Hand-over note: rovers for formation experiments

I visited a university robotics laboratory that studies group behaviour. It needs a small four-wheeled research rover, driven over Wi-Fi in groups on an indoor arena floor. A ceiling camera finds each one by a square marker. The laboratory writes its own group software and does its own repairs, and expects to take 20 a year.

**What they need**
- At most 170 mm long, 135 mm wide and 85 mm high, so that a group fits in the arena.
- At most 400 g ready to run. Students carry them by the crate.
- At least 10 mm of ground clearance, for tape edges and stray leads.
- At least 0.2 m/s, and turning on the spot on a grippy sealed floor.
- Three hours of running per charge, then an overnight charge from ordinary USB-C leads without opening the rover.
- Their marker is 80 mm square. It must lie flat on top, in full view from above, and must always go back the same way round after service.
- A small colour readout at the front for battery and status, readable by someone looking down at it.
- Rovers bump into walls and each other. A bump must not switch one off.
- One hand-operated switch that cuts the drives. If the radio link drops, the wheels must stop within a second.
- Students must reach the inside without tools, and change the batteries with a screwdriver and no soldering.
- Dry rooms, 15 to 30 °C.

**Cost and making**

This is a cheap product: the laboratory would rather have more rovers than finer ones. We are a small 3D-printing and electronics workshop. There is no money for moulds at this volume, and one technician builds each rover by hand.

---

**1. What turning on the spot asks of the wheels**

At the 400 g limit each wheel carries 0.4 × 9.81 / 4 = 0.98 N. I take a friction of 0.8 for a grippy floor. On a 44 mm tyre, a wheel then slips at 0.98 × 0.8 × 0.022 = 0.017 N m. With the weight spread evenly, a motor that holds this steadily can turn the rover on such a floor.

Steered wheels cannot turn on the spot without a complicated linkage, so the two sides run at different speeds and the tyres scrub. Driving only two of the four wheels would save two motors. With 75 mm between axles and 101 mm between wheel centres, though, the driven pair would have to push with 75 / 50.5 = 1.5 times its own grip to drag the idle pair round. With all four driven, each needs at most 37.5 / 50.5 = 0.74 of its grip. So there are four motors and no steering or suspension.

**2. Gearmotors and wheels**

- I choose N20 gearmotors with a 100:1 gearbox: 0.021 N m steady, 0.085 N m at stall, 120 rpm at 6 V. A 50:1 box would give about half the torque, below the slip limit, for speed nobody asked for.
- Speed is π × 0.044 m × 2 turns/s = 0.28 m/s.
- The wheels are bought complete, 44 × 20 mm, and push 6 mm onto the 3 mm D shaft. The flat carries the torque.
- The gearbox's own bushes carry the wheel. The wheel's centre stands 14 mm from the gearbox face, so at 400 g the moment at rest is 0.98 N × 14 mm = 14 N mm. Turning on the spot, the tyre's side force can add 0.8 × 0.98 N × 22 mm = 17 N mm. Wear of the bushes is to be tested.
- Two M1.6 screws hold each output plate to the body wall. A printed clamp holds the gearbox down and covers its open gears.
- There are no encoders, because the ceiling camera closes the loop.

**3. Fitting motors and cells between the wheels**

The motors lie crosswise in two back-to-back pairs. Inside the 73 mm body, each pair leaves 19 mm between terminal tips for the leads.

Three hours at 4 W takes 12 Wh. Two 2,500 mAh 18650 cells in series hold 2 × 3.6 × 2.5 = 18 Wh. Laid lengthwise, the 66.5 mm cells do not fit in the 63 mm between front and rear motors, and would have to go on top of them. Laid crosswise, they fit between the motor mounts, where 47.5 mm is free for 38.4 mm of cells. Their undersides are 19 mm above the ground, with 5 mm below them for leads.

The cells rest in printed cradles, with a fixed contact at one end and a sprung one at the other, under a strap with two screws. A ribbon lifts them out. A lip in front of each plus contact stops a reversed cell from connecting.

**4. A body that is also the chassis**

One printed tub carries everything. A folded metal box would screen the radio, and a mould cannot be paid for by 20 a year. The walls are 2 mm, thickened to 3 mm at the rim. The belly is 12 mm above the floor.

A stalled motor gives 0.36 A × 6 V = 2.2 W of heat beside the plastic, so the tub and clamps are PETG instead of PLA, which softens sooner. Slots under the motors let air in, and seven slots high in the rear wall let it out.

**5. A nose for the readout and for bumps**

An upright front would point the readout at people's ankles and put its glass in line for knocks. The nose leans back 35°, so the screen tilts upward and the tip, 18 mm above the floor, hits first.

The readout is a 1.14 inch module in a 31.6 × 18.2 mm window. Its four screws go in from outside. Loose nuts behind it would be hard to hold, so a printed frame with four threaded inserts slides down two guides behind the module.

**6. Marker, lid and access**

The lid sits 3 mm deep in the rim with 0.3 mm of play a side, on four pairs of magnets. No lead is fixed to it, so it lifts away.

The roof is only 60 mm wide, so an 80 mm marker laid on it would overhang 10 mm at each side. A flared pedestal supports the card to within 1.5 mm of its edges. A key in one corner lets the pedestal fit only one way, and the lid's front corners are cut back further than its rear ones, so it cannot go in back to front. The marker is matt white card, 1 mm thick, glued on.

**7. Power, control and stopping**

- One board of our own, above the rear motors, carries the Wi-Fi controller, two dual motor bridges, a current monitor, a 3.3 V converter and the charger. Separate bought modules would mean more hand wiring.
- Sense resistors limit each motor to 0.36 A; the bridges can give 0.7 A. The rail takes 1.7 A at most, behind a 2 A fuse.
- The firmware, which is not in the model yet, must hold the motors to 6 V as the battery voltage changes. It must stop them on a stall, or 0.5 s after the last command.
- The rocker switch cuts everything but the charger and the cells' protection board. It sits in a 5 mm well in the rear wall, 1.3 mm below the face. The well starts 18.75 mm above the floor, just over another rover's nose tip. A stray lead can lift that nose, and its corner would then reach the rocker in a slanting bump, so a collar round the well stands 4.5 mm out from the wall.
- The USB-C opening is 13 × 7 mm. Ribs tie the board's rear posts to the wall to take the plug's push.

**8. Leads**

Front motor leads run under the cells and rise behind them. Rear motor leads run forward between the motors and up the strap's rear post. Cable ties hold both. The readout's lead crosses above the cells. Plugs are keyed, but the five two-way ones are alike, so each of their leads gets a label with its socket's name.

**Making**

- Tub: PETG filament, printed belly down, with supports under the belly's sloping edges and at the window, switch well, collar and wall openings.
- Lid: PLA, printed on its skirt, with supports inside.
- Pedestal: PLA, marker face on the bed, which makes that face flat.
- Motor clamps and cell strap: PETG, printed solid on their backs.
- Readout frame: PETG, insert holes upward.
- Marker: cut from card.
- Main board: four-layer glass-epoxy, 1.6 mm.
- Bought: gearmotors, wheels, cells, contacts, protection board, readout, switch, magnets, inserts, screws, plugs, sockets, wire, capacitors, cell ribbon, ties and lead labels.

**Assembly**

1. Melt the inserts into the tub, readout frame and pedestal. Glue in the magnets, minding their poles, and the ribbon.
2. Place the readout in its window, slide the frame behind it, screw it from outside and plug in its lead.
3. Snap in the switch.
4. Lay in the motors with leads soldered on, screw their faces to the walls and fit the clamps.
5. Fit the contacts and protection board, label the motor and switch leads, tie the leads and screw in the main board.
6. Push on the wheels, flat to flat.
7. Insert the cells, screw down the strap and connect the plugs.
8. Screw the pedestal to the lid, glue on the marker with its code's front forward and set the lid in place.

To change cells, lift the lid, unplug the readout's lead at the board and move it aside, then undo two screws.

**Check against the brief**

| Target | Verdict |
|---|---|
| 170 × 135 × 85 mm | Met: 154.8 × 121 × 75.5 mm |
| 400 g | Met by estimate: 345 g |
| 10 mm clearance | Met: 12 mm |
| 0.2 m/s | Met: 0.28 m/s at 6 V, slightly less under load |
| Turn on the spot | Met by calculation for a friction of 0.8: 0.021 N m steady against 0.017 N m at slip; to be tested on their floor. That allows a wheel 1.2 times its even share of the weight; the real shares are to be weighed |
| Three hours | Met by estimate after a full charge: 12 of 18 Wh; to be tested. Not shown after a warm charge that ends at 8.0 V |
| Overnight USB-C charge, closed | 2.5 Ah / 0.8 A is about 3 h plus the tail; to be tested |
| Marker flat, in view, one way round | Met; camera detection to be tested |
| Readout seen from above | Faces 35° upward; legibility to be tested |
| Bump does not switch it off | Met by calculation at the switch. On a level floor it is out of reach of flat walls and another rover's nose, the latter by only 0.75 mm of height. A stray lead 3 mm thick under the front wheels lifts the nose tip by 3 × 116 / 75 = 4.6 mm, and in a slanting bump its 123° corner can then go 9.5 / tan 61.5° = 5.2 mm into the 19 mm opening. In the well alone the rocker would lie only 1.3 mm deep; the collar makes that 5.8 mm. To be tested with a nose lifted by tape or a lead, for a fingertip's reach, and for the cells' contact in a sideways bump |
| Switch cuts the drives | Met in the circuit; a fingertip must push the rocker to 7.7 mm inside the collar's mouth, and that reach is to be tested |
| Stop within 1 s of radio loss | Specified as 0.5 s; the firmware for it is still to be shown and tested |
| Tool-free access, cells by screwdriver | Met; magnet hold to be tested |
| Own repairs | Met for wheels, motors, readout and board, which push fits, screws and plugs hold; a new motor needs its leads soldered on |
| 15 to 30 °C | Running temperature to be tested; charging is allowed from 0 to 45 °C |
| 20 a year, no moulds | Met: one rover every 52 / 20 = 2.6 weeks, and no part we make needs a mould |
| Cheap | Not costed, so still open: parts and build hours must be added up before release |

**Trade-offs I accept**

- The marker's centre is 29 mm behind the wheel centre, so the tracking software must correct for it.
- Only unprotected button-top cells fit: flat-top cells make no contact and protected ones are too long.
- When the cells are warm, above some 32 °C, charging ends at 8.0 V, which shortens the next run. This one stays open: the energy then stored must be measured before release, and if it is under 12 Wh the cells must hold more than 2,500 mAh.
- Readout modules differ in their hole spacing, so check the one bought.
- The charger's pins and resistor values must be checked against its data sheet before boards are ordered.

Apart from the hand switch, only firmware turns off a stalled motor, and the resistor limits its current but not how long it heats. Beside plastic and lithium cells I do not accept that: before release, each motor needs a thermal cut-out that opens before the PETG softens. That need is still missed. To be worked out are an opening temperature above what the motor's can reaches in three hours of running, which has to be measured first, a seat that keeps the cut-out against the can, and its place in the motor's leads. The model does not yet include these cut-outs.

design.py (build123d, millimetres) builds the pieces and their assembly, and ends with product, the parts list, where each made piece names the folder of its shop programs. Its other words: bodies: what moves as one, the first standing still; joins: how the copies of a body hold; joints: a tree, each at 0 in the pose drawn; holds_by: the pair that keeps a setting, or hand, or load; flexible: thin and springy; rolls: how it runs on the floor; cables: drawn only; order: each copy with the way it comes from, and how far; show: about six seconds of the product at work; along: threaded on before the wire is fixed; in_place: wound, tied or threaded where it sits; yearly: how many are made in a year; spec: the ratings, loads, sizes and flows of such a product; drives: what moves each axis. Part 1 of 2:

FILE: design.py
"""Four-wheeled, skid-steered swarm rover. The display end is the front, at -y, so its left side is at +x; the origin lies on the floor between the wheels."""
import math
from collections import namedtuple

from build123d import *


def tan(degrees):
    return math.tan(math.radians(degrees))


SIDES = (-1, 1)
UP = (Align.CENTER, Align.CENTER, Align.MIN)
DOWN = (Align.CENTER, Align.CENTER, Align.MAX)
LEAD_IN, PLAY = 0.4, 0.3  # chamfer at the mouths of seats and pockets; room across a printed pocket

# Wheels, bought complete: a rubber tyre on a moulded hub that pushes onto the gearmotor's shaft
WHEELBASE, TRACK = 75, 101
TYRE_D, TYRE_W, TYRE_SHOULDER = 44, 20, 3.5
TYRE_BORE, TYRE_WALL, BEAD_W = 32, 2.3, 2.6  # a hollow tyre that stands on two beads
GROOVES, GROOVE_W, GROOVE_DEPTH = 14, 1.2, 0.7
WAVE_LENGTH, WAVE_HEIGHT, WAVE_CREST = 7.8, 4.6, 1.4
TYRE_STRETCH, RIDGE = 0.8, 1  # on the hub's diameter, and the height of the ridges between the beads
DRUM_WALL, SPOKES, SPOKE_W, SPOKE_DEPTH, HUB_BOSS_D = 1.5, 5, 2, 14, 8
HUB_GRIP = 0.03  # by which the D bore is smaller than the shaft
AXLE_Y, AXLE_Z = WHEELBASE / 2, TYRE_D / 2
WHEELS = {"front right": (-1, -1, 13), "front left": (1, -1, 20), "rear right": (-1, 1, 0), "rear left": (1, 1, 0)}  # side, end, angle at rest

# Tub: every level is an outline with eight corners
Plan = namedtuple("Plan", "half front corner rear_corner rear")
RIM = Plan(38.5, -58, -37, 63, 72)
FACET = 33  # of the corner facets to the sides
RIM_Z, BAND_Z, NOSE_Z, CHIN_Z = 51, 47, 18, 16
NOSE_LEAN, CORNER_LEAN, CHIN_BACK = 35, 25, 1
BELLY_Z, BELLY_INSET = 12, 5.5
WALL, RIM_WALL = 2, 3
FLOOR_Z, INNER_X = BELLY_Z + WALL, RIM.half - WALL

# Display, on the sloping nose: a stock 1.14 inch ST7789 module, whose panel stands in the window
DISPLAY_Z, LINTEL_Z = 35, 42
PANEL_W, PANEL_H, SCREEN_W, SCREEN_H, SCREEN_X, SCREEN_SUNK = 31, 17.6, 24.9, 14.9, -1.6, 0.8
GLASS_PLAY, GLASS_END, FLEX_START = 0.3, 12.2, 14.1
WINDOW_W, WINDOW_H = PANEL_W + 2 * GLASS_PLAY, PANEL_H + 2 * GLASS_PLAY
DISPLAY_HOLES = (26.4, 23)
DISPLAY_SEAT, DISPLAY_PAD_D = 3, 4.4  # pads behind the wall keep the screws' load off the glass
DISPLAY_BOARD = (32, 28, 1.2)
DISPLAY_SOCKET, DISPLAY_PLUG_OUT = (13.2, 5, 4.2), 2  # JST GH, 8 ways, side entry
CSK_HEAD_D, CSK_LAND, DISPLAY_SCREW_L = 3.8, 0.3, 8  # ISO 7046
FRAME, FRAME_LEG, FRAME_BRIDGE = (36, 30, 6.6), 8, 6  # the frame behind the display
GUIDE_TOP, GUIDE_PLAY, GUIDE_LEDGE = 6, 0.2, 3  # its two guides, which end so far above the display's middle
DISPLAY_BACK = DISPLAY_SEAT + DISPLAY_BOARD[2]
DISPLAY_SOCKET_AT = (0, 0, -DISPLAY_BACK - DISPLAY_SOCKET[2] / 2)

# Lid, pedestal and marker
LID_PLAY, LID_WALL, SKIRT_Z, EAVES_Z, ROOF_Z = 0.3, 1.6, 48, 53, 61.5
ROOF = Plan(30, -41, -18, 54, 60)
BADGE_X, BADGE_W, BADGE_H, BADGE_DEPTH = -4.6, 16, 14.6, 0.6
MARKER_Y, MARKER_W, MARKER_T = 29, 80, 1
NECK_W, NECK_H, FLARE_W, PEDESTAL_H, FLARE_LAND = 48, 2, 77, 13, 0.4
SPIGOT_H, PEDESTAL_SCREWS, KEY_W = 1.5, 30, 5
MAGNET_D, MAGNET_H, MAGNET_BOSS_D, MAGNET_X, MAGNET_YS = 5, 2, 8, 31, (-27, 60)

# M2 fasteners
M2, M2_CLEAR = 2, 2.4
INSERT_D, INSERT_L, INSERT_HOLE_L, BOSS_D = 3, 4, 6, 6.5  # the insert's knurl stands 0.2 over its hole
STRAP_SCREW_L, CLAMP_SCREW_L, SHORT_SCREW_L = 16, 12, 6

# N20 gearmotor with its 3 mm D shaft, and its seat
MOTOR_W, MOTOR_H, GEARBOX_L, CAN_L, TERMINAL_L, TERMINAL_APART, TERMINAL_H = 12, 10, 9, 15, 3, 8, 1.8
SHAFT_D, SHAFT_FLAT, SHAFT_L, BUSH_D, BUSH_H = 3, 2.5, 10, 4, 0.8
MOTOR_L, FLAT_Y = GEARBOX_L + CAN_L, SHAFT_FLAT - SHAFT_D / 2
FACE_T, FACE_HOLES, FACE_SCREW_D, FACE_SCREW_L, FACE_SCREW_CLEAR = 1, 9, 1.6, 3, 1.8  # two M1.6 screws hold the output plate to the wall, and may enter it 1.5 at most
MOTOR_PLAY, CAN_GAP, CLAMP_SCREW_IN, CLAMP_SCREWS = 0.15, 0.5, 13, 20
CLAMP_L, CLAMP_W, CLAMP_H = CLAMP_SCREW_IN + 4.5, MOTOR_W + 2 * WALL, MOTOR_H / 2 + WALL

# Vents: air comes in under the motors and leaves high in the rear wall
VENT_W, VENT_PITCH, FLOOR_VENT_L, FLOOR_VENT_X = 2, 4, 10, 14.5
REAR_VENTS, REAR_VENT_L, REAR_VENT_X, REAR_VENT_Z = 7, 7, 8, 41

# Two unprotected button-top 18650 cells, crosswise between the axles; the bay takes 66 to 67.5 over the button
CELL_D, CELL_L, CELL_BUTTON, CELL_PITCH, CELL_Z, CELL_PLAY = 18.4, 66.5, 1.5, 20, 28.2, 0.25
CONTACT_W, CONTACT_H, CONTACT_T, CONTACT_Z = 16, 18, 0.5, 17.6
TAB_L, TAB_W = 4.5, 3  # each solder tab leaves its plate sideways, through the end of its block, so that no joint lies in the bay
TAB_Z = CONTACT_Z + CONTACT_H - TAB_W / 2
BUTTON_H, SPRING_L = 0.8, 2.9  # the springs are 8 long when free, and are drawn a little into the cell
CONTACT_X = RIM.half - RIM_WALL
CONTACT_LIP = 1.8  # stands 0.5 before the plus button, so that a cell put in backward makes no contact
CRADLE_X, CRADLE_T, CRADLE_GAP = 19, 3, 7
STRAP_W, STRAP_SCREWS, STRAP_Z, STRAP_H = 8, 53, 32, 11.5
GUARD, GUARD_Y = (37, 1, 10), -21  # the protection board, upright in front of the cells
GUARD_Z = STRAP_Z - GUARD[2] - 0.4  # so that the strap seats on its posts, not on this board
RIBBON_W, RIBBON_T, RIBBON_X, RIBBON_TAIL = 6, 0.2, 26, 16  # it passes under both cells and lifts them out; its tail stands so far above them
FIN_Y = CELL_PITCH + WALL / 2  # the ribbon's other end is glued over a fin behind the cells

# Leads, their cable ties, and the two saddles under the cells that these go through
WIRE_D, DISPLAY_LEAD_D, BEND = 1, 2.4, 3.05  # AWG 24 wires and a bundle of eight; bend radius in diameters
TIE_W, TIE_T, TIE_HEAD, POST_TIE_Z = 2.5, 1, (5, 3.6, 4.7), 28.5
SADDLE_X, SADDLE_W, SADDLE_L, SADDLE_ROOF = 7.5, 7, 7, 1.2
TUNNEL_Z = FLOOR_Z + TIE_T + 1

# Main board, over the rear motors, and its JST PH sockets (ways, x, y)
BOARD_Z, BOARD_T, BOARD_HALF, BOARD_FRONT, BOARD_STEP, TONGUE_HALF = 36, 1.6, 34.5, 23.5, 51, 25.5
ANTENNA_EDGE, USB_EDGE, USB_X, USB_TAB_END = 63.6, 69, -15.5, -9.5  # the antenna overhangs the board; a tab takes the USB-C socket to the wall
NOTCH_W, NOTCH_Y, BOARD_R, BOARD_HOLE = 18, 31.5, 1, 2.2
BOARD_SCREWS = [(side * x, y) for x, y in ((31.3, 26.2), (22.5, 58.7)) for side in SIDES]
PH_PITCH, PH_END, PH_W, PH_H, PH_OFFSET, PH_WALL, PH_FLOOR, PH_PLUG_OUT, PH_HOLE = 2, 1.95, 4.5, 6, -0.55, 0.5, 1.2, 2, 0.75
PLUG_GRIP, MOTOR_SOCKET_Y, POWER_SOCKET_Y = 0.04, 27.5, 46.4
SOCKETS = {**{name: (2, side * (22.5 if end < 0 else 15), MOTOR_SOCKET_Y) for name, (side, end, _) in WHEELS.items()},
           "switch": (2, 29.5, POWER_SOCKET_Y), "battery": (3, -29, POWER_SOCKET_Y), "display": (8, 0, 36)}
BOARD_TOP = BOARD_Z + BOARD_T
PLUG_TOP = BOARD_TOP + PH_H + PH_PLUG_OUT

# Rear wall: main switch and USB-C opening
SWITCH_Z, WELL, WELL_DEPTH = 25.5, (19, 13.5), 5  # the rocker lies in a well, 1.3 below the wall's face and above the tip of another rover's nose
COLLAR = 4.5  # stands so far out round the well, to keep off the corner of a nose that a stray lead has lifted
SWITCH_RIM, SWITCH_CUT, SWITCH_DEPTH, SWITCH_TILT = (15, 10.5, 1.5), (13.5, 8.5), 10.5, 11
SWITCH_TABS, SWITCH_TAB_W, SWITCH_TAB_L = (0, 5), 2.8, 6
SWITCH_PANEL = 1.6  # the switch snaps into panels of 0.8 to 2
USB_OPENING, USB_AXIS_H = (13, 7), 1.6  # takes the 12.35 x 6.5 overmould of a USB-C plug


def inset(plan, by, front=None):
    """The outline moved inward, its front by more if that leans."""
    front = by if front is None else front
    return Plan(plan.half - by, plan.front + front, plan.corner + by * tan(FACET / 2), plan.rear_corner - by * tan(FACET / 2), plan.rear - by)


def nose_plan(z):
    return RIM._replace(front=RIM.front - (BAND_Z - z) * tan(NOSE_LEAN), corner=RIM.corner - (BAND_Z - z) * tan(CORNER_LEAN))


def outline(z, plan):
    front_half = plan.half - (plan.corner - plan.front) * tan(FACET)
    rear_half = plan.half - (plan.rear - plan.rear_corner) * tan(FACET)
    right = [(front_half, plan.front), (plan.half, plan.corner), (plan.half, plan.rear_corner), (rear_half, plan.rear)]
    with BuildSketch(Plane.XY.offset(z)) as sketch:
        Polygon(*right, *[(-x, y) for x, y in reversed(right)], align=None)
    return sketch.sketch


def square(z, width):
    with BuildSketch(Plane.XY.offset(z)) as sketch:
        Rectangle(width, width)
    return sketch.sketch


def pins(ways):
    return [(k - (ways - 1) / 2) * PH_PITCH for k in range(ways)]


def axle(side, end, x=INNER_X):
    """On a wheel's axis: z points outward, y up."""
    return Plane((side * x, end * AXLE_Y, AXLE_Z), x_dir=(0, side, 0), z_dir=(side, 0, 0))


def rear_wall(x, z):
    return Plane((x, RIM.rear, z), x_dir=(1, 0, 0), z_dir=(0, 1, 0))


def motor_room():
    """The channel for a gearmotor whose face lies on z = 0: close round the gearbox, clear of the can."""
    with BuildPart() as room:
        for depth, gap in ((0, 0), (GEARBOX_L, 0), (GEARBOX_L + CAN_GAP, CAN_GAP), (MOTOR_L, CAN_GAP)):
            with BuildSketch(Plane.XY.offset(-depth)):
                Rectangle(MOTOR_W + 2 * (MOTOR_PLAY + gap), MOTOR_H + 2 * gap)
        loft(ruled=True)
    return room.part


CHIN = nose_plan(CHIN_Z)._replace(front=nose_plan(NOSE_Z).front + CHIN_BACK)
EAVES = inset(RIM, RIM_WALL + LID_PLAY)
NOSE = Plane((0, nose_plan(DISPLAY_Z).front, DISPLAY_Z), x_dir=(1, 0, 0), z_dir=(0, -1, tan(NOSE_LEAN)))
BROW = Plane((0, (EAVES.front + ROOF.front) / 2, (EAVES_Z + ROOF_Z) / 2), x_dir=(1, 0, 0), z_dir=(0, EAVES_Z - ROOF_Z, ROOF.front - EAVES.front))
SWITCH_SEAT = rear_wall(0, SWITCH_Z).offset(-WELL_DEPTH)
FACE_SCREWS = [(k * FACE_HOLES / 2, 0) for k in SIDES]
DISPLAY_SCREWS = [(i * DISPLAY_HOLES[0] / 2, k * DISPLAY_HOLES[1] / 2) for k in SIDES for i in SIDES]
CLAMP_HOLES = [(side * (INNER_X - CLAMP_SCREW_IN), end * AXLE_Y + k * CLAMP_SCREWS / 2) for side, end, _ in WHEELS.values() for k in SIDES]
STRAP_HOLES = [(0, end * STRAP_SCREWS / 2) for end in SIDES]
KEY_AT = ((KEY_W - NECK_W) / 2 + WALL,) * 2  # in the front right corner of the pedestal's neck
PEDESTAL_HOLES = [(i * PEDESTAL_SCREWS / 2, k * PEDESTAL_SCREWS / 2) for k in SIDES for i in SIDES]
MAGNETS = [(side * MAGNET_X, y) for y in MAGNET_YS for side in SIDES]


def make_tub():
    nose_wall = WALL / math.cos(math.radians(NOSE_LEAN))
    with BuildPart() as tub:
        loft([outline(BELLY_Z, inset(CHIN, BELLY_INSET)), outline(CHIN_Z, CHIN), outline(NOSE_Z, nose_plan(NOSE_Z)), outline(BAND_Z, RIM), outline(RIM_Z, RIM)], ruled=True)
        skin = tub.part
        loft([outline(FLOOR_Z, inset(CHIN, BELLY_INSET + 0.5)), outline(CHIN_Z + 1, inset(CHIN, WALL)),
              *[outline(z, inset(nose_plan(z), WALL, nose_wall)) for z in (NOSE_Z + 1, BAND_Z - 1.5)],
              *[outline(z, inset(RIM, RIM_WALL)) for z in (BAND_Z, RIM_Z)]], ruled=True, mode=Mode.SUBTRACT)

        # motor saddles, with an ear for each clamp screw
        with BuildSketch(Plane.XY.offset(BELLY_Z)):
            with Locations(*[(side * (INNER_X - CLAMP_L / 2 + 0.5), end * AXLE_Y) for side, end, _ in WHEELS.values()]):
                Rectangle(CLAMP_L + 1, CLAMP_W)
            with Locations(*CLAMP_HOLES):
                Circle(BOSS_D / 2 + 0.5)
        extrude(amount=AXLE_Z - BELLY_Z)

        # cell bay: two cradles, a block for the contacts on each wall, and posts for the protection board
        with BuildSketch(*[Plane.YZ.offset(side * CRADLE_X) for side in SIDES]):
            with Locations((0, BELLY_Z)):
                Rectangle(2 * CELL_PITCH, CELL_Z - 3 - BELLY_Z, align=(Align.CENTER, Align.MIN))
            with Locations((GUARD_Y - GUARD[1] / 2, BELLY_Z)):
                Rectangle(2 * WALL, GUARD_Z + GUARD[2] - BELLY_Z, align=(Align.CENTER, Align.MIN))
            with Locations(*[(end * CELL_PITCH / 2, CELL_Z + CELL_PLAY) for end in SIDES]):  # for cells up to 18.6, IEC 60086
                Circle(CELL_D / 2 + CELL_PLAY, mode=Mode.SUBTRACT)
                Rectangle(CRADLE_GAP, 2 * (CELL_Z + CELL_PLAY - FLOOR_Z), mode=Mode.SUBTRACT)
        extrude(amount=CRADLE_T / 2, both=True)
        with Locations(*[(side * CONTACT_X, 0, BELLY_Z) for side in SIDES]):
            Box(2 * CONTACT_LIP, 2 * CELL_PITCH, CONTACT_Z + CONTACT_H - BELLY_Z, align=UP)
        with BuildSketch(Plane.YZ.offset(CRADLE_X - CRADLE_T / 2)):  # fin for the ribbon
            with Locations((FIN_Y, CELL_Z)):
                Rectangle(WALL, CELL_Z - BELLY_Z, align=(Align.CENTER, Align.MAX))
                Circle(WALL / 2)
        extrude(amount=RIBBON_X + RIBBON_W / 2 + 1 - CRADLE_X + CRADLE_T / 2)

        # posts for the board and the cell strap
        with Locations(*[(x, y, BELLY_Z) for x, y in BOARD_SCREWS]):
            Cylinder(BOSS_D / 2 - 0.25, BOARD_Z - BELLY_Z, align=UP)
        with Locations(*[(math.copysign((INNER_X + abs(x)) / 2 + 0.5, x), y, BELLY_Z) for x, y in BOARD_SCREWS[:2]]):  # ribs tie the front pair to the walls
            Box(INNER_X - BOARD_SCREWS[1][0] + 1, 2 * WALL, BOARD_Z - WALL - BELLY_Z, align=UP)
        with Locations(*[(x, (y + RIM.rear) / 2, BELLY_Z) for x, y in BOARD_SCREWS[2:]]):  # and the rear pair, which takes the USB plug's push
            Box(WALL, RIM.rear - BOARD_SCREWS[2][1], BOARD_Z - WALL - BELLY_Z, align=UP)
        with Locations(*[(x, y, BELLY_Z) for x, y in STRAP_HOLES]):
            Cylinder(STRAP_W / 2, STRAP_Z - BELLY_Z, align=UP)

        # saddles for the cable ties
        with Locations(*[(side * SADDLE_X, 0, FLOOR_Z) for side in SIDES]):
            Box(SADDLE_W, SADDLE_L, TUNNEL_Z + SADDLE_ROOF - FLOOR_Z, align=UP)
            Box(SADDLE_W, TIE_W + 1, TUNNEL_Z - FLOOR_Z, align=UP, mode=Mode.SUBTRACT)

        # brackets that carry the lid and its magnets
        reach = INNER_X - MAGNET_X + MAGNET_BOSS_D / 2
        with BuildSketch(*[Plane((side * INNER_X, y, SKIRT_Z), x_dir=(-side, 0, 0), z_dir=(0, side, 0)) for y in MAGNET_YS for side in SIDES]):
            Polygon((-1, 0), (-1, -reach - 2), (0, -reach - 2), (reach, -2), (reach, 0), align=None)
        extrude(amount=MAGNET_BOSS_D / 2, both=True)

        # behind the nose: a level face that ends the window's lintel, and the display's pads
        with Locations((0, NOSE.origin.Y, LINTEL_Z)):
            Box(WINDOW_W, WINDOW_H, WALL, align=(Align.CENTER, Align.MIN, Align.MAX), mode=Mode.SUBTRACT)
        with BuildSketch(NOSE.offset(-1)):
            with Locations(*DISPLAY_SCREWS):
                Circle(DISPLAY_PAD_D / 2)
        extrude(amount=1 - DISPLAY_SEAT)

        # two guides, whose cheeks and ledges locate the display's board, and whose grooves hold the frame behind it
        cheek, ledge = [size / 2 + GUIDE_PLAY for size in DISPLAY_BOARD[:2]]
        outer, foot = FRAME[0] / 2 + GUIDE_PLAY + WALL, -FRAME[1]
        for side in SIDES:
            corners = [(outer, GUIDE_TOP), (cheek + LEAD_IN, GUIDE_TOP), (cheek, GUIDE_TOP - LEAD_IN), (cheek, -ledge), (cheek - GUIDE_LEDGE, -ledge), (cheek - GUIDE_LEDGE, foot), (outer, foot)]
            with BuildSketch(NOSE.offset(-1)):
                Polygon(*[(side * x, y) for x, y in corners[::side]], align=None)
            extrude(amount=1 - DISPLAY_BACK - FRAME[2] - GUIDE_PLAY - WALL)
        with Locations(Location(NOSE) * Pos(0, -FRAME[1] / 2, -DISPLAY_BACK - FRAME[2] / 2)):
            Box(FRAME[0] + 2 * GUIDE_PLAY, FRAME[1], FRAME[2] + 2 * GUIDE_PLAY, align=(Align.CENTER, Align.MIN, Align.CENTER), mode=Mode.SUBTRACT)

        # block for the main switch's well
        with Locations((0, RIM.rear, BELLY_Z)):
            Box(WELL[0] + 2 * WALL, WELL_DEPTH + SWITCH_PANEL, SWITCH_Z + WELL[1] / 2 + SWITCH_PANEL - BELLY_Z, align=(Align.CENTER, Align.MAX, Align.MIN))
        add(skin, mode=Mode.INTERSECT)

        # display window and its four screws
        with Locations(NOSE):
            Box(WINDOW_W, WINDOW_H, 2 * DISPLAY_SEAT + 1, mode=Mode.SUBTRACT)
            with Locations(*DISPLAY_SCREWS):
                CounterSinkHole(M2_CLEAR / 2, CSK_HEAD_D / 2, DISPLAY_SEAT + 1, counter_sink_angle=90)

        # motor channels, holes for the gearboxes' bushes and screws, and vents under the cans
        for side, end, _ in WHEELS.values():
            with Locations(axle(side, end)):
                add(motor_room(), mode=Mode.SUBTRACT)
            with BuildSketch(axle(side, end)):
                half = MOTOR_W / 2 + MOTOR_PLAY
                Polygon((-half, -LEAD_IN), (half, -LEAD_IN), (half + LEAD_IN, 0), (-half - LEAD_IN, 0), align=None)
            extrude(amount=-CLAMP_L, mode=Mode.SUBTRACT)
            with Locations(Location(axle(side, end)) * Rot(180, 0, 0)):
                CounterSinkHole(BUSH_D / 2 + 0.1, BUSH_D / 2 + 0.1 + LEAD_IN, WALL + 1, counter_sink_angle=90)
                with Locations(*FACE_SCREWS):
                    Hole(FACE_SCREW_CLEAR / 2, WALL + 1)
            with BuildSketch(Plane((side * FLOOR_VENT_X, end * AXLE_Y, BELLY_Z))):
                with GridLocations(VENT_PITCH, 0, 2, 1):
                    SlotOverall(FLOOR_VENT_L, VENT_W, rotation=90)
            extrude(amount=WALL, mode=Mode.SUBTRACT)

        # slots for the contacts and the protection board
        slot = CONTACT_T + PLAY
        with Locations(*[(side * (CONTACT_X - slot / 2), end * CELL_PITCH / 2, CONTACT_Z) for side in SIDES for end in SIDES], (slot / 2 - CONTACT_X, 0, CONTACT_Z)):
            Box(slot, CONTACT_W + PLAY, CONTACT_H, align=UP, mode=Mode.SUBTRACT)
        with Locations(*[(side * (CONTACT_X - 1.5), end * CELL_PITCH / 2, CONTACT_Z) for side in SIDES for end in SIDES]):
            Box(2.5, CONTACT_W - 3, CONTACT_H, align=UP, mode=Mode.SUBTRACT)
        with Locations(*[(side * (CONTACT_X - slot / 2), end * CELL_PITCH, TAB_Z) for side, end in ((1, -1), (1, 1), (-1, -1))]):
            Box(slot, TAB_L, TAB_W + PLAY, mode=Mode.SUBTRACT)
        with Locations((0, GUARD_Y - GUARD[1] / 2, GUARD_Z)):
            Box(GUARD[0] + PLAY, GUARD[1] + PLAY, GUARD[2], align=UP, mode=Mode.SUBTRACT)

        # pockets for inserts and magnets
        with Locations(*[(x, y, BOARD_Z) for x, y in BOARD_SCREWS], *[(x, y, STRAP_Z) for x, y in STRAP_HOLES], *[(x, y, AXLE_Z) for x, y in CLAMP_HOLES]):
            CounterSinkHole(INSERT_D / 2, INSERT_D / 2 + 0.3, INSERT_HOLE_L, counter_sink_angle=90)
        with Locations(*[(x, y, SKIRT_Z) for x, y in MAGNETS]):
            CounterSinkHole((MAGNET_D + PLAY) / 2, (MAGNET_D + PLAY) / 2 + 0.3, MAGNET_H, counter_sink_angle=90)

        # rear wall: the rocker switch in its well, the USB-C plug's opening, and vents
        with Locations(SWITCH_SEAT):
            Box(WELL[0] + 2 * WALL, WELL[1] + 2 * SWITCH_PANEL, WELL_DEPTH + COLLAR, align=UP)  # collar
            Box(*WELL, WELL_DEPTH + COLLAR, align=UP, mode=Mode.SUBTRACT)
            Box(SWITCH_CUT[0] + 0.2, SWITCH_CUT[1], SWITCH_PANEL, align=DOWN, mode=Mode.SUBTRACT)
        with BuildSketch(rear_wall(USB_X, BOARD_TOP + USB_AXIS_H)):
            RectangleRounded(*USB_OPENING, 2)
        with BuildSketch(rear_wall(REAR_VENT_X, REAR_VENT_Z)):
            with GridLocations(VENT_PITCH, 0, REAR_VENTS, 1):
                SlotOverall(REAR_VENT_L, VENT_W, rotation=90)
        extrude(amount=-WALL, mode=Mode.SUBTRACT)
    return tub.part


def make_lid():
    with BuildPart() as lid:
        loft([outline(SKIRT_Z, inset(EAVES, LEAD_IN)), outline(SKIRT_Z + LEAD_IN, EAVES), outline(EAVES_Z, EAVES), outline(ROOF_Z, ROOF)], ruled=True)
        skin = lid.part
        loft([outline(SKIRT_Z, inset(EAVES, LID_WALL)), outline(EAVES_Z - 1.2, inset(EAVES, LID_WALL)), outline(ROOF_Z - WALL, inset(ROOF, 0.8, 0.6))], ruled=True, mode=Mode.SUBTRACT)
        with Locations(*[(x, y, SKIRT_Z) for x, y in MAGNETS]):  # magnet bosses
            Box(MAGNET_BOSS_D, MAGNET_BOSS_D, ROOF_Z - SKIRT_Z, align=UP)
        add(skin, mode=Mode.INTERSECT)
        with Locations(*[Location((x, y, SKIRT_Z), (180, 0, 0)) for x, y in MAGNETS]):
            CounterSinkHole((MAGNET_D + PLAY) / 2, (MAGNET_D + PLAY) / 2 + 0.3, MAGNET_H, counter_sink_angle=90)
        with BuildSketch(BROW):  # badge recess
            with Locations((BADGE_X, 0)):
                Rectangle(BADGE_W, BADGE_H)
        extrude(amount=-BADGE_DEPTH, mode=Mode.SUBTRACT)
        with BuildSketch(Plane((0, MARKER_Y, ROOF_Z))):  # square spigot that centres the pedestal, open at the one corner where its key goes
            spigot = NECK_W - 2 * WALL - 2 * LID_PLAY
            Rectangle(spigot, spigot)
            Rectangle(spigot - 2 * LID_WALL, spigot - 2 * LID_WALL, mode=Mode.SUBTRACT)
            with Locations(KEY_AT):
                Rectangle(KEY_W + 2 * LID_PLAY, KEY_W + 2 * LID_PLAY, mode=Mode.SUBTRACT)
        extrude(amount=SPIGOT_H)
        chamfer(lid.faces().sort_by(Axis.Z)[-1].outer_wire().edges(), LEAD_IN)
        with Locations(*[(x, MARKER_Y + y, ROOF_Z) for x, y in PEDESTAL_HOLES]):
            Hole(M2_CLEAR / 2, WALL + 1)
    return lid.part


def make_pedestal():
    ceiling, room = PEDESTAL_H - LID_WALL, NECK_W - 2 * WALL
    with BuildPart() as pedestal:
        loft([square(0, NECK_W), square(NECK_H, NECK_W), square(PEDESTAL_H - FLARE_LAND, FLARE_W), square(PEDESTAL_H, FLARE_W)], ruled=True)
        # hollow under the marker, its walls at 45 degrees, with four screw bosses
        widest = room + 2 * (ceiling - WALL - NECK_H)
        loft([square(0, room), square(NECK_H, room), square(ceiling - WALL, widest), square(ceiling, widest)], ruled=True, mode=Mode.SUBTRACT)
        with Locations(*PEDESTAL_HOLES):
            Cylinder(BOSS_D / 2, ceiling, align=UP)
        with Locations(KEY_AT):  # key: turned any other way, the pedestal stands on the lid's spigot
            Box(KEY_W, KEY_W, ceiling, align=UP)
        with Locations(*[Location((x, y, 0), (180, 0, 0)) for x, y in PEDESTAL_HOLES]):
            CounterSinkHole(INSERT_D / 2, INSERT_D / 2 + 0.3, INSERT_HOLE_L, counter_sink_angle=90)
    return pedestal.part


def make_marker_plate():
    with BuildPart() as plate:
        extrude(square(0, MARKER_W), amount=MARKER_T)
    return plate.part


def make_motor_clamp():
    """Closes the cradle round all three plates of the gearbox and covers its open gears. It seats on the saddle and stays clear of the can; x = 0 is the gearbox's face"""
    ears = [(-CLAMP_SCREW_IN, k * CLAMP_SCREWS / 2) for k in SIDES]
    with BuildPart() as clamp:
        with BuildSketch():
            with Locations((-MOTOR_PLAY, 0)):
                RectangleRounded(CLAMP_L - MOTOR_PLAY, CLAMP_W, 1.2, align=(Align.MAX, Align.CENTER))
            with Locations(*ears):
                Circle(BOSS_D / 2 - 0.25)
        extrude(amount=CLAMP_H)
        chamfer(clamp.faces().sort_by(Axis.Z)[-1].edges(), LEAD_IN)
        with Locations(Plane.YZ):
            add(motor_room(), mode=Mode.SUBTRACT)
        with BuildSketch(Plane.YZ):
            half = MOTOR_W / 2 + MOTOR_PLAY
            Polygon((-half - LEAD_IN, 0), (half + LEAD_IN, 0), (half, LEAD_IN), (-half, LEAD_IN), align=None)
        extrude(amount=-CLAMP_L, mode=Mode.SUBTRACT)
        with Locations(*ears):
            Hole(M2_CLEAR / 2)
    return clamp.part


def make_cell_strap():
    """Keeps both cells in their cradles and the protection board in its slots"""
    with BuildPart() as strap:
        with BuildSketch():
            SlotCenterToCenter(STRAP_SCREWS, STRAP_W, rotation=90)
        extrude(amount=STRAP_H)
        chamfer(strap.faces().sort_by(Axis.Z)[-1].edges(), LEAD_IN)
        with BuildSketch(Plane.YZ):
            with Locations(*[(end * CELL_PITCH / 2, CELL_Z + CELL_PLAY - STRAP_Z) for end in SIDES]):  # completes the cradles' bores
                Circle(CELL_D / 2 + CELL_PLAY)
        extrude(amount=STRAP_W, both=True, mode=Mode.SUBTRACT)
        with Locations(*STRAP_HOLES):
            Hole(M2_CLEAR / 2)
    return strap.part


def make_display_frame():
    """Slides down the tub's guides behind the display and keeps it in the window; at the bottom its four inserts line up with the screws"""
    width, height, thickness = FRAME
    with BuildPart() as frame:
        Box(*FRAME, align=DOWN)
        chamfer(frame.faces().sort_by(Axis.Y)[0].edges(), 2 * LEAD_IN)
        with Locations((0, -FRAME_BRIDGE, 0)):  # two legs, either side of the display's socket
            Box(width - 2 * FRAME_LEG, height, thickness, align=DOWN, mode=Mode.SUBTRACT)
        Box(width - 2 * FRAME_LEG, height, thickness - WALL, align=DOWN, mode=Mode.SUBTRACT)  # the lead passes under the bridge
        with Locations(*DISPLAY_SCREWS):
            CounterSinkHole(INSERT_D / 2, INSERT_D / 2 + 0.3, thickness, counter_sink_angle=90)
    return frame.part


def board_outline():
    right = [(NOTCH_W / 2, NOTCH_Y), (NOTCH_W / 2, BOARD_FRONT), (BOARD_HALF, BOARD_FRONT), (BOARD_HALF, BOARD_STEP), (TONGUE_HALF, BOARD_STEP)]
    rear = [(TONGUE_HALF, ANTENNA_EDGE), (USB_TAB_END, ANTENNA_EDGE), (USB_TAB_END, USB_EDGE), (-TONGUE_HALF, USB_EDGE)]
    with BuildSketch() as plan:
        Polygon(*right, *rear, *[(-x, y) for x, y in reversed(right)], align=None)
        fillet(plan.vertices(), BOARD_R)
    return plan.sketch


def make_main_board():
    """The notch and the two steps let the leads come up"""
    with BuildPart() as board:
        extrude(board_outline(), amount=BOARD_T)
        with Locations(*BOARD_SCREWS):
            Hole(BOARD_HOLE / 2)
        with Locations(*[(x + pin, y) for ways, x, y in SOCKETS.values() for pin in pins(ways)]):
            Hole(PH_HOLE / 2)
    return board.part


# Bought parts

def wave():
    """One groove of the tread, on the plane of the groove's floor: two waves across the tyre."""
    run = WAVE_LENGTH / 2
    with BuildSketch(Plane((TYRE_D / 2 - GROOVE_DEPTH, 0, 0), x_dir=(0, 0, 1), z_dir=(1, 0, 0))) as groove:
        with BuildLine():
            apex = WAVE_HEIGHT / 2 + WAVE_CREST
            corners = [(k * run, apex * (-1) ** k) for k in (-1, 0, 1)]
            FilletPolyline((0.6 - 2 * run, apex - 1.1), *corners, (2 * run - 0.6, apex - 1.1), radius=WAVE_CREST)
            offset(amount=GROOVE_W / 2, side=Side.BOTH)
        make_face()
    return groove.sketch


def make_tyre():
    outer, bore, half = TYRE_D / 2, TYRE_BORE / 2, TYRE_W / 2
    inner, toe = outer - TYRE_WALL, half - BEAD_W
    with BuildPart() as tyre:
        with BuildSketch(Plane.XZ) as section:
            upper = [(outer, half), (bore, half), (bore, toe), (inner, toe - (inner - bore))]
            Polygon(*upper, *[(r, -z) for r, z in reversed(upper)], align=None)
            fillet(section.vertices().group_by(Axis.X)[-1], TYRE_SHOULDER)
            fillet(section.vertices().filter_by_position(Axis.X, inner - 0.1, inner + 0.1), TYRE_WALL)
        revolve(axis=Axis.Z)
        groove = extrude(wave(), amount=2 * GROOVE_DEPTH, dir=(1, 0, 0), mode=Mode.PRIVATE)
        with PolarLocations(0, GROOVES):
            add(groove, mode=Mode.SUBTRACT)
    return tyre.part


def make_hub():
    """Its middle lies at z = 0, the bore toward the tub at -z"""
    seat, half = (TYRE_BORE + TYRE_STRETCH) / 2, TYRE_W / 2
    cheek, drum = half - BEAD_W - TYRE_STRETCH / 2 - RIDGE, seat - DRUM_WALL
    with BuildPart() as hub:
        with BuildSketch(Plane.XZ):
            upper = [(drum, half), (seat - LEAD_IN, half), (seat, half - LEAD_IN), (seat, cheek + RIDGE), (seat + RIDGE, cheek), (seat + RIDGE, cheek - 0.6), (seat, cheek - 0.6 - RIDGE)]
            Polygon(*upper, *[(r, -z) for r, z in reversed(upper)], align=None)
        revolve(axis=Axis.Z)
        with BuildSketch(Plane.XY.offset(half)):
            with PolarLocations(0, SPOKES, start_angle=90):
                Rectangle(drum + DRUM_WALL / 2, SPOKE_W, align=(Align.MIN, Align.CENTER))
        extrude(amount=-SPOKE_DEPTH)
        Cylinder(HUB_BOSS_D / 2, TYRE_W)
        with BuildSketch(Plane.XY.offset(-half)):  # D bore for the 3 mm shaft of an N20 gearmotor, which stops on its floor
            Circle((SHAFT_D - HUB_GRIP) / 2)
            with Locations((0, FLAT_Y - HUB_GRIP / 2)):
                Rectangle(SHAFT_D, SHAFT_D, align=(Align.CENTER, Align.MIN), mode=Mode.SUBTRACT)
        extrude(amount=INNER_X + SHAFT_L - TRACK / 2 + half, mode=Mode.SUBTRACT)
        with Locations((0, 0, -half)):
            Cone(SHAFT_D / 2 + LEAD_IN, SHAFT_D / 2 - 0.6, LEAD_IN + 0.6, align=UP, mode=Mode.SUBTRACT)
    return hub.part


def make_gearbox():
    with BuildPart() as gearbox:
        Box(MOTOR_W, MOTOR_H, FACE_T, align=DOWN)  # three brass plates
        with Locations((0, 0, -4.8), (0, 0, 0.8 - GEARBOX_L)):
            Box(MOTOR_W, MOTOR_H, 0.8, align=DOWN)
        with Locations(*[(k * (MOTOR_W / 2 - 1.2), -k * (MOTOR_H / 2 - 1.2)) for k in SIDES]):  # posts
            Cylinder(1, GEARBOX_L, align=DOWN)
        with Locations((-2.2, -1.8, -5.6), (2.6, 2, -5.6)):  # compound gears
            Cylinder(2.5, 1.2, align=DOWN)
            Cylinder(1, 2.6, align=DOWN)
        Cylinder(BUSH_D / 2, BUSH_H, align=UP)
        Hole(SHAFT_D / 2 + 0.03, 2)
        with Locations(*FACE_SCREWS):
            Hole(FACE_SCREW_D / 2, FACE_T)
    return gearbox.part


def make_motor():
    with BuildPart() as motor:
        with BuildSketch(Plane.XY.offset(-GEARBOX_L)):
            Circle(MOTOR_W / 2)
            Rectangle(MOTOR_W + 1, MOTOR_H, mode=Mode.INTERSECT)
        extrude(amount=-CAN_L)
        with Locations((0, 0, -MOTOR_L)):
            Cylinder(2.5, 1, align=DOWN)  # rear bearing
            with GridLocations(TERMINAL_APART, 0, 2, 1):
                Box(0.4, TERMINAL_H, TERMINAL_L, align=DOWN)
    return motor.part


def make_motor_shaft():
    with BuildPart() as shaft:
        with BuildSketch(Plane.XY.offset(-FACE_T - 0.1)):  # last gear
            Circle(3.3)
            with PolarLocations(3.4, 22):
                Rectangle(0.7, 0.5)
        extrude(amount=-3.6)
        with Locations((0, 0, SHAFT_L)):
            Cylinder(SHAFT_D / 2, SHAFT_L + FACE_T + 0.1, align=DOWN)
        chamfer(shaft.edges().sort_by(Axis.Z)[-1], 0.3)
        with Locations((0, FLAT_Y, BUSH_H + 0.2)):
            Box(SHAFT_D, SHAFT_D, SHAFT_L, align=(Align.CENTER, Align.MIN, Align.MIN), mode=Mode.SUBTRACT)
    return shaft.part


def make_motor_capacitor():
    with BuildPart() as capacitor:
        Box(4, 3.2, 2.2)
        fillet(capacitor.edges(), 0.9)
        Cylinder(0.25, TERMINAL_APART - 0.4, rotation=(0, 90, 0))
    return capacitor.part


def make_display_board():
    with BuildPart() as board:
        with BuildSketch(Plane.XY.offset(-DISPLAY_SEAT)):
            RectangleRounded(*DISPLAY_BOARD[:2], 1.5)
            with Locations(*DISPLAY_SCREWS):
                Circle(BOARD_HOLE / 2, mode=Mode.SUBTRACT)
        extrude(amount=-DISPLAY_BOARD[2])
        with Locations(DISPLAY_SOCKET_AT):
            Box(*DISPLAY_SOCKET)
            with Locations((0, PH_WALL, 0)):
                Box(*[size - 2 * PH_WALL for size in DISPLAY_SOCKET], mode=Mode.SUBTRACT)
    return board.part


def make_display_backlight():
    with BuildPart() as frame:
        with Locations((0, 0, -DISPLAY_SEAT)):
            Box(PANEL_W, PANEL_H, DISPLAY_SEAT - SCREEN_SUNK, align=UP)
        with Locations((SCREEN_X, 0, -SCREEN_SUNK)):
            Box(SCREEN_W, SCREEN_H, 1, align=DOWN, mode=Mode.SUBTRACT)
        with Locations((GLASS_END, 0, -SCREEN_SUNK)):  # ledge for the driver and the flex
            Box(PANEL_W, PANEL_H, 0.8, align=(Align.MIN, Align.CENTER, Align.MAX), mode=Mode.SUBTRACT)
    return frame.part


def make_display_panel():
    with BuildPart() as panel:
        with Locations((SCREEN_X, 0, -SCREEN_SUNK)):
            Box(SCREEN_W, SCREEN_H, 1, align=DOWN)
    return panel.part


def make_display_flex():
    with BuildPart() as flex:
        with Locations((GLASS_END + 0.3, 0, -SCREEN_SUNK - 0.8)):
            Box(PANEL_W / 2 - GLASS_END - 0.3, PANEL_H - 0.8, 0.3, align=(Align.MIN, Align.CENTER, Align.MIN))
        with Locations((FLEX_START, 0, -SCREEN_SUNK - 0.8)):
            Box(PANEL_W / 2 - FLEX_START, SCREEN_H, 0.7, align=(Align.MIN, Align.CENTER, Align.MIN))
        fillet(flex.edges().filter_by(Axis.Y).group_by(Axis.Z)[-1], 0.35)
    return flex.part


def make_display_plug():
    with BuildPart() as plug:
        with Locations((0, PH_WALL, 0)):
            Box(DISPLAY_SOCKET[0] - 2 * PH_WALL + PLUG_GRIP, *[size - 2 * PH_WALL for size in DISPLAY_SOCKET[1:]])
        with Locations((0, (DISPLAY_SOCKET[1] + DISPLAY_PLUG_OUT) / 2, 0)):
            Box(DISPLAY_SOCKET[0], DISPLAY_PLUG_OUT, DISPLAY_SOCKET[2] - 2 * PH_WALL)
    return plug.part


def make_socket(ways):
    """JST PH, top entry; its pins stand on y = 0, and the slot in its front wall keys the plug."""
    length = (ways - 1) * PH_PITCH + 2 * PH_END
    with BuildPart() as socket:
        with Locations((0, PH_OFFSET, 0)):
            Box(length, PH_W, PH_H, align=UP)
        with Locations((0, PH_OFFSET, PH_FLOOR)):
            Box(length - 2 * PH_WALL, PH_W - 2 * PH_WALL, PH_H, align=UP, mode=Mode.SUBTRACT)
        with Locations((0, PH_OFFSET - PH_W / 2, PH_FLOOR + 1)):
            Box(length - 2 * PH_END - 0.6, 2 * PH_WALL, PH_H, align=UP, mode=Mode.SUBTRACT)
        with Locations(*[(x, 0, -3.4) for x in pins(ways)]):
            Cylinder(0.32, 3.4 + PH_H - 1, align=UP)
    return socket.part


def make_plug(ways):
    length = (ways - 1) * PH_PITCH + 2 * PH_END
    with BuildPart() as plug:
        with Locations((0, PH_OFFSET, PH_FLOOR)):
            Box(length - 2 * PH_WALL + PLUG_GRIP, PH_W - 2 * PH_WALL, PH_H - PH_FLOOR, align=UP)
        with Locations((0, PH_OFFSET, PH_H)):
            Box(length, PH_W, PH_PLUG_OUT, align=UP)
        with Locations((0, PH_OFFSET - PH_W / 2 + PH_WALL, PH_FLOOR + 1.2)):  # key
            Box(length - 2 * PH_END - 0.8, 2 * PH_WALL, PH_H - PH_FLOOR, align=UP)
        with Locations(*[(x, 0, PH_FLOOR) for x in pins(ways)]):
            Cylinder(0.32, PH_H - PH_FLOOR - 0.5, align=UP, mode=Mode.SUBTRACT)
    return plug.part


def make_cell():
    with BuildPart() as cell:
        Cylinder(CELL_D / 2, CELL_L - CELL_BUTTON, align=UP)
        chamfer(cell.edges().filter_by(GeomType.CIRCLE), 0.4)
        Cylinder(3.3, CELL_L, align=UP)
    return cell.part


def make_ribbon():
    """From the back of its fin over the top, under both cells, and up in front of them."""
    turn, wrap = (WALL + RIBBON_T) / 2, (CELL_D + RIBBON_T) / 2
    with BuildPart() as ribbon:
        with BuildSketch(Plane.YZ):
            with BuildLine():
                glued = Line((FIN_Y + turn, FLOOR_Z + 1), (FIN_Y + turn, CELL_Z))
                over = JernArc(glued @ 1, glued % 1, turn, 180)
                down = JernArc(over @ 1, over % 1, wrap, -90)
                under = Line(down @ 1, (-CELL_PITCH / 2, CELL_Z - wrap))
                up = JernArc(under @ 1, under % 1, wrap, -90)
                PolarLine(up @ 1, CELL_D / 2 + RIBBON_TAIL, 90)
                offset(amount=RIBBON_T / 2, side=Side.BOTH)
            make_face()
        extrude(amount=RIBBON_W / 2, both=True)
    return ribbon.part


def make_contact(buttons, springs, tab):
    """A plate on z = 0 that faces +z, its lower edge on y = 0, with buttons and conical springs at the x given, and a solder tab on that side."""
    axis, width = CELL_Z - CONTACT_Z, CONTACT_W + CELL_PITCH * (len(buttons + springs) - 1)
    with BuildPart() as contact:
        Box(width, CONTACT_H, CONTACT_T, align=(Align.CENTER, Align.MIN, Align.MIN))
        with Locations((tab * (width + TAB_L) / 2, TAB_Z - CONTACT_Z, 0)):
            Box(TAB_L, TAB_W, CONTACT_T, align=UP)
        for x in buttons:
            with Locations((x, axis, CONTACT_T)):
                Cone(3, 2.2, BUTTON_H, align=UP)
        for x in springs:
            coil = Helix(SPRING_L / 3, SPRING_L - 0.2, 5.2, center=(x, axis, CONTACT_T - 0.1), cone_angle=-47, mode=Mode.PRIVATE)
            with BuildSketch(Plane(coil @ 0, z_dir=coil % 0)):
                Circle(0.35)
            sweep(path=coil, is_frenet=True)
    return contact.part


def make_protection_board():
    with BuildPart() as board:
        Box(*GUARD, align=(Align.CENTER, Align.MAX, Align.MIN))
        with Locations(*[(x, -GUARD[1], GUARD[2] / 2 + 1) for x in (-13, -7, 7, 13)]):  # monitor, balancer and switching transistors
            Box(4.4, 1.2, 5, align=(Align.CENTER, Align.MAX, Align.CENTER))
        with Locations((-8, 0, CELL_Z - GUARD_Z)):  # thermistor, against the front cell
            Box(3, -GUARD_Y - (CELL_PITCH + CELL_D) / 2, 2, align=(Align.CENTER, Align.MIN, Align.CENTER))
    return board.part


def make_switch_housing():
    with BuildPart() as housing:
        Box(*SWITCH_RIM, align=UP)
        fillet(housing.edges().filter_by(Axis.Z), 1)
        chamfer(housing.faces().sort_by(Axis.Z)[-1].edges(), 0.5)
        Box(SWITCH_CUT[0] - 0.3, SWITCH_CUT[1] - 0.3, SWITCH_DEPTH, align=DOWN)
        with BuildSketch(Plane.XZ):  # snap wedges
            end = SWITCH_CUT[0] / 2 - 0.2
            Polygon((end, -0.8), (end + 0.75, -WALL - 0.4), (end, -SWITCH_DEPTH * 0.65), align=None)
            mirror(about=Plane.YZ)
        extrude(amount=1.9, both=True)
        with Locations((0, 0, -4)):  # well for the rocker
            Box(SWITCH_CUT[0] - 2.3, SWITCH_CUT[1] - 1.7, SWITCH_DEPTH, align=UP, mode=Mode.SUBTRACT)
        with Locations((0, 0, SWITCH_RIM[2] / 2)):
            Cylinder(0.65, SWITCH_CUT[1] - 0.8, rotation=(90, 0, 0), mode=Mode.SUBTRACT)
        with Locations(*[(x, 0, -SWITCH_DEPTH) for x in SWITCH_TABS]):
            Box(0.8, SWITCH_TAB_W, SWITCH_TAB_L, align=DOWN)
    return housing.part


def make_switch_rocker():
    radius, valley = SWITCH_CUT[0] / 2 - 1.3, SWITCH_RIM[2] / 2 + 0.3
    crest = valley + radius * tan(SWITCH_TILT)
    with BuildPart() as rocker:
        with BuildSketch(Plane.XZ):
            Circle(radius)
            Polygon((0, valley), (-radius, crest), (-radius, -2), (radius, -2), (radius, crest), align=None, mode=Mode.INTERSECT)
        extrude(amount=SWITCH_CUT[1] / 2 - 1, both=True)
        Cylinder(0.6, SWITCH_CUT[1] - 0.9, rotation=(90, 0, 0))
    return rocker.part


def make_cable_tie(width, height, radius):
    """Pulled tight round a bundle of that section, its head at +y and its tail cut off."""
    with BuildPart() as tie:
        with BuildSketch():
            RectangleRounded(width + 2 * TIE_T, height + 2 * TIE_T, radius + TIE_T)
            RectangleRounded(width, height, radius, mode=Mode.SUBTRACT)
        extrude(amount=TIE_W / 2, both=True)
        with Locations((0, height / 2, 0)):
            Box(*TIE_HEAD, align=(Align.CENTER, Align.MIN, Align.CENTER))
    return tie.part


def cross(d):
    with BuildSketch() as recess:
        Rectangle(d, d / 4)
        Rectangle(d / 4, d)
        Circle(0.275 * d)
    return recess.sketch


def make_pan_screw(length, d=M2):
    """ISO 7045"""
    head_h = 0.8 * d
    with BuildPart() as screw:
        Cylinder(d, head_h, align=UP)
        fillet(screw.edges().sort_by(Axis.Z)[-1], 0.45 * d)
        Cylinder(d / 2, length, align=DOWN)
        chamfer(screw.edges().sort_by(Axis.Z)[0], 0.12 * d)
        extrude(Plane.XY.offset(head_h) * cross(d), amount=-d / 2, mode=Mode.SUBTRACT)
    return screw.part


def make_display_screw():
    with BuildPart() as screw:
        Cylinder(CSK_HEAD_D / 2, CSK_LAND, align=UP)
        Cone(M2 / 2, CSK_HEAD_D / 2, (CSK_HEAD_D - M2) / 2, align=DOWN)
        Cylinder(M2 / 2, DISPLAY_SCREW_L - CSK_LAND, align=DOWN)
        chamfer(screw.edges().sort_by(Axis.Z)[0], 0.24)
        extrude(Plane.XY.offset(CSK_LAND) * cross(M2), amount=-0.9, mode=Mode.SUBTRACT)
    return screw.part


def make_insert():
    with BuildPart() as insert:
        Cylinder(INSERT_D / 2, INSERT_L, align=DOWN)
        Hole(M2 / 2)
    return insert.part


def make_magnet():
    with BuildPart() as magnet:
        Cylinder(MAGNET_D / 2, MAGNET_H, align=UP)
        chamfer(magnet.edges().filter_by(GeomType.CIRCLE), 0.2)
    return magnet.part


CELL_TIP = CONTACT_X - CONTACT_T - BUTTON_H
ROCKER_AT = Location(SWITCH_SEAT) * Pos(0, 0, SWITCH_RIM[2] / 2)


def contact_seat(side, y):
    return Location(Plane((side * CONTACT_X, y, CONTACT_Z), x_dir=(0, -side, 0), z_dir=(-side, 0, 0)))


def wheel_seat(name):
    side, end, angle = WHEELS[name]
    return Location(axle(side, end, TRACK / 2)) * Rot(0, 0, angle)


def socket_seat(name):
    return Location((*SOCKETS[name][1:], BOARD_TOP))

if __name__ == "__main__":
    tyre, hub, clamp = make_tyre(), make_hub(), make_motor_clamp()
    gearbox, motor, shaft, capacitor = make_gearbox(), make_motor(), make_motor_shaft(), make_motor_capacitor()
    strap_screw, clamp_screw, short_screw = make_pan_screw(STRAP_SCREW_L), make_pan_screw(CLAMP_SCREW_L), make_pan_screw(SHORT_SCREW_L)
    face_screw, display_screw = make_pan_screw(FACE_SCREW_L, FACE_SCREW_D), make_display_screw()
    insert, magnet, cell = make_insert(), make_magnet(), make_cell()
    floor_tie = make_cable_tie(SADDLE_W + 0.4, SADDLE_ROOF + WIRE_D, 0.2)
    socket, plug = make_socket(2), make_plug(2)
    motors = [Location(axle(side, end)) for side, end, _ in WHEELS.values()]
    shafts = [Location(axle(side, end)) * Rot(0, 0, angle) for side, end, angle in WHEELS.values()]
    wheels = [wheel_seat(name) for name in WHEELS]
    nose = Location(NOSE)
    assembly = Compound(children=[
        Location() * make_tub(),  # Tub-1
        Location() * make_lid(),  # Lid-1
        Location((0, MARKER_Y, ROOF_Z)) * make_pedestal(),  # Pedestal-1
        Location((0, MARKER_Y, ROOF_Z + PEDESTAL_H)) * make_marker_plate(),  # Marker plate-1
        *[place * tyre for place in wheels],  # Tyre
        *[place * hub for place in wheels],  # Hub
        *[place * motor for place in motors],  # Motor
        *[place * gearbox for place in motors],  # Gearbox
        *[place * shaft for place in shafts],  # Motor shaft
        *[place * Pos(0, 0, -MOTOR_L - TERMINAL_L + 0.7) * capacitor for place in motors],  # Motor capacitor
        *[place * Pos(x, y, WALL) * face_screw for place in motors for x, y in FACE_SCREWS],  # Gearbox screw
        *[Location((side * INNER_X, end * AXLE_Y, AXLE_Z), (0, 0, 90 - side * 90)) * clamp for side, end, _ in WHEELS.values()],  # Motor clamp
        *[Location((x, y, AXLE_Z + CLAMP_H)) * clamp_screw for x, y in CLAMP_HOLES],  # Clamp screw
        nose * make_display_board(),  # Display board-1
        nose * make_display_backlight(),  # Display backlight-1
        nose * make_display_panel(),  # Display panel-1
        nose * make_display_flex(),  # Display flex-1
        nose * Pos(DISPLAY_SOCKET_AT) * make_display_plug(),  # Display plug-1
        *[nose * Pos(x, y) * display_screw for x, y in DISPLAY_SCREWS],  # Display screw
        nose * Pos(0, 0, -DISPLAY_BACK) * make_display_frame(),  # Display frame-1
        *[Location((end * (CELL_L - CELL_TIP), end * CELL_PITCH / 2, CELL_Z), (0, -end * 90, 0)) * cell for end in SIDES],  # Cell
        contact_seat(1, -CELL_PITCH / 2) * make_contact([0], [], 1),  # Plus contact-1
        contact_seat(1, CELL_PITCH / 2) * make_contact([], [0], -1),  # Minus contact-1
        contact_seat(-1, 0) * make_contact([CELL_PITCH / 2], [-CELL_PITCH / 2], -1),  # Link contact-1
        Location((RIBBON_X, 0, 0)) * make_ribbon(),  # Cell ribbon-1
        Location((0, GUARD_Y, GUARD_Z)) * make_protection_board(),  # Protection board-1
        Location((0, 0, STRAP_Z)) * make_cell_strap(),  # Cell strap-1
        *[Location((x, y, STRAP_Z + STRAP_H)) * strap_screw for x, y in STRAP_HOLES],  # Strap screw
        Location((0, 0, BOARD_Z)) * make_main_board(),  # Main board-1
        *[Location((x, y, BOARD_TOP)) * short_screw for x, y in BOARD_SCREWS],  # Board screw
        *[socket_seat(name) * socket for name in (*WHEELS, "switch")],  # Two-way socket
        *[socket_seat(name) * plug for name in (*WHEELS, "switch")],  # Two-way plug
        socket_seat("battery") * make_socket(3),  # Three-way socket-1
        socket_seat("battery") * make_plug(3),  # Three-way plug-1
        socket_seat("display") * make_socket(8),  # Eight-way socket-1
        socket_seat("display") * make_plug(8),  # Eight-way plug-1
        Location(SWITCH_SEAT) * make_switch_housing(),  # Main switch-1
        ROCKER_AT * Rot(0, SWITCH_TILT, 0) * make_switch_rocker(),  # Switch rocker-1
        *[Location((x, y, BOARD_Z)) * insert for x, y in BOARD_SCREWS],  # Insert
        *[Location((x, y, STRAP_Z)) * insert for x, y in STRAP_HOLES],  # Insert
        *[Location((x, MARKER_Y + y, ROOF_Z), (180, 0, 0)) * insert for x, y in PEDESTAL_HOLES],  # Insert
        *[nose * Pos(x, y, -DISPLAY_BACK) * insert for x, y in DISPLAY_SCREWS],  # Insert
        *[Location((x, y, AXLE_Z)) * insert for x, y in CLAMP_HOLES],  # Insert
        *[Location((x, MARKER_Y + y, ROOF_Z - WALL), (180, 0, 0)) * short_screw for x, y in PEDESTAL_HOLES],  # Pedestal screw
        *[Location((x, y, z)) * magnet for z in (SKIRT_Z - MAGNET_H, SKIRT_Z) for x, y in MAGNETS],  # Magnet
        *[Location((side * SADDLE_X, 0, TUNNEL_Z + (SADDLE_ROOF + WIRE_D) / 2), (90, 0, 0)) * floor_tie for side in SIDES],  # Floor tie
        Location((*STRAP_HOLES[1], POST_TIE_Z)) * make_cable_tie(STRAP_W + 2 * WIRE_D, STRAP_W, 3),  # Post tie-1
    ])


def copies(piece, first, last=None):
    """Copies 1 to first, or first to last."""
    return [f"{piece}-{n}" for n in (range(1, first + 1) if last is None else range(first, last + 1))]


# Leads
LANE_Z, ARCH_Z = TUNNEL_Z + SADDLE_ROOF + WIRE_D / 2, PLUG_TOP + 3.5
TERMINAL_X = INNER_X - MOTOR_L - TERMINAL_L


def lead(colour, *corners, d=WIRE_D):
    """A lead along straight runs, with a round bend at each corner."""
    points = [Vector(corner) for corner in corners]
    ways = [(b - a).normalized() for a, b in zip(points, points[1:])]
    through = [(points[0], ways[0])]
    for corner, before, after in zip(points[1:], ways, ways[1:]):
        back = BEND * d * tan(before.get_angle(after) / 2)
        if (corner - before * back - through[-1][0]).length > 0.5:
            through.append((corner - before * back, before))
        through.append((corner + after * back, after))
    if (points[-1] - through[-1][0]).length < 0.5:
        through.pop()
    through.append((points[-1], ways[-1]))
    return {"d": d, "finish": f"{colour} pvc", "through": [["frame", [round(v, 2) for v in at], [round(v, 3) for v in way]] for at, way in through]}


def into_plug(name, pin, start, height=ARCH_Z):
    """The arch from a rising wire over to a way of a plug."""
    ways, x, y = SOCKETS[name]
    return [(*start, height), (x + pins(ways)[pin], y, height), (x + pins(ways)[pin], y, PLUG_TOP)]


def motor_leads(name):
    side, end, _ = WHEELS[name]
    for k, colour in enumerate(("red", "black")):
        pin, y = (k if side > 0 else 1 - k), end * AXLE_Y + (2 * k - 1) * TERMINAL_APART / 2
        if end < 0:  # down from the terminal, over a saddle under the cells, up behind them
            x, rise = side * (TERMINAL_X + k * WIRE_D), MOTOR_SOCKET_Y - 6.5
            over = (SOCKETS[name][1] + pins(2)[pin], rise)
            yield lead(colour, (x, y, AXLE_Z - TERMINAL_H / 2), (x, y, LANE_Z), (x, rise, LANE_Z), (x, rise, AXLE_Z + 2), (*over, BOARD_TOP + 5), *into_plug(name, pin, over))
        else:  # forward between the motors, up along the strap's post and through the board's notch
            foot = Vector((STRAP_W + WIRE_D) / 2, 0).rotate(Axis.Z, 40 * k)
            x, rise = side * foot.X, STRAP_SCREWS / 2 + foot.Y
            yield lead(colour, (side * TERMINAL_X, y, AXLE_Z), (x, y, AXLE_Z), (x, rise, AXLE_Z), *into_plug(name, pin, (x, rise), ARCH_Z + 1.3 * k))


def cell_leads():
    """Each is soldered to the tip of its tab, outside the bay, and sleeved there."""
    face, tip, pad = CONTACT_X - CONTACT_T, (CELL_PITCH + CONTACT_W) / 2 + TAB_L - WIRE_D, GUARD_Y - GUARD[1] / 2
    pad_x, lane_x, drop_x, z = GUARD[0] / 2 - 3, GUARD[0] / 2 - 5, BOARD_SCREWS[1][0], TAB_Z + 0.6
    for colour, side in (("red", 1), ("white", -1)):  # plus and link, in front of the cells to the protection board's upper edge
        yield lead(colour, (side * face, -tip, z), (side * pad_x, pad, z), (side * pad_x, pad, GUARD_Z + GUARD[2]))
    yield lead("black", (face, tip, z), (drop_x, tip, z), (drop_x, tip, LANE_Z), (drop_x, CELL_PITCH / 2, LANE_Z), (lane_x, CELL_PITCH / 2, LANE_Z), (lane_x, pad, LANE_Z), (lane_x, pad, GUARD_Z))


def power_leads():
    pad, rise = GUARD_Y - GUARD[1] / 2, BOARD_STEP + 1.6
    for k, colour in enumerate(("red", "black", "yellow")):  # protection board to the battery plug: plus, minus, thermistor
        x, y, up = -4.6 - 1.1 * k, rise + 1.2 * (2 - k), SOCKETS["battery"][1] + pins(3)[k]
        yield lead(colour, (x, pad, GUARD_Z), (x, pad, LANE_Z), (x, y, LANE_Z), (up, y, LANE_Z), *into_plug("battery", k, (up, y)))
    for k, tab in enumerate(SWITCH_TABS):  # main switch to its plug
        y, z, up = SWITCH_SEAT.origin.Y - SWITCH_DEPTH - SWITCH_TAB_L + 0.8, SWITCH_Z + 6 - 1.3 * k, SOCKETS["switch"][1] + pins(2)[k]
        yield lead("red", (tab, y, SWITCH_Z + SWITCH_TAB_W / 2), (tab, y, z), (up, rise + 0.5, z), *into_plug("switch", k, (up, rise + 0.5)))


def display_lead():
    start = NOSE.from_local_coords((0, DISPLAY_SOCKET[1] / 2 + DISPLAY_PLUG_OUT, DISPLAY_SOCKET_AT[2]))
    top, y = PLUG_TOP + 7.5, SOCKETS["display"][2] + PH_OFFSET
    return lead("grey", start, start + NOSE.y_dir * ((top - start.Z) / NOSE.y_dir.Z), (0, y, top), (0, y, PLUG_TOP), d=DISPLAY_LEAD_D)


GEARMOTOR = "micro metal gear motor N20, 100:1, 6 V, 120 rpm, 0.36 A stall"
WHEEL = "robot wheel 44 x 20 for N20 gear motors, rubber tyre on a moulded hub, push-on 3 mm D bore"
DISPLAY = "colour TFT display module 1.14 inch, ST7789, 240 x 135, SPI, 3.3 V 25 mA"
SWITCH = "snap-in rocker switch KCD11, on-off, 3 A"
TIE = "cable tie 2.5 x 100, nylon, 80 N"
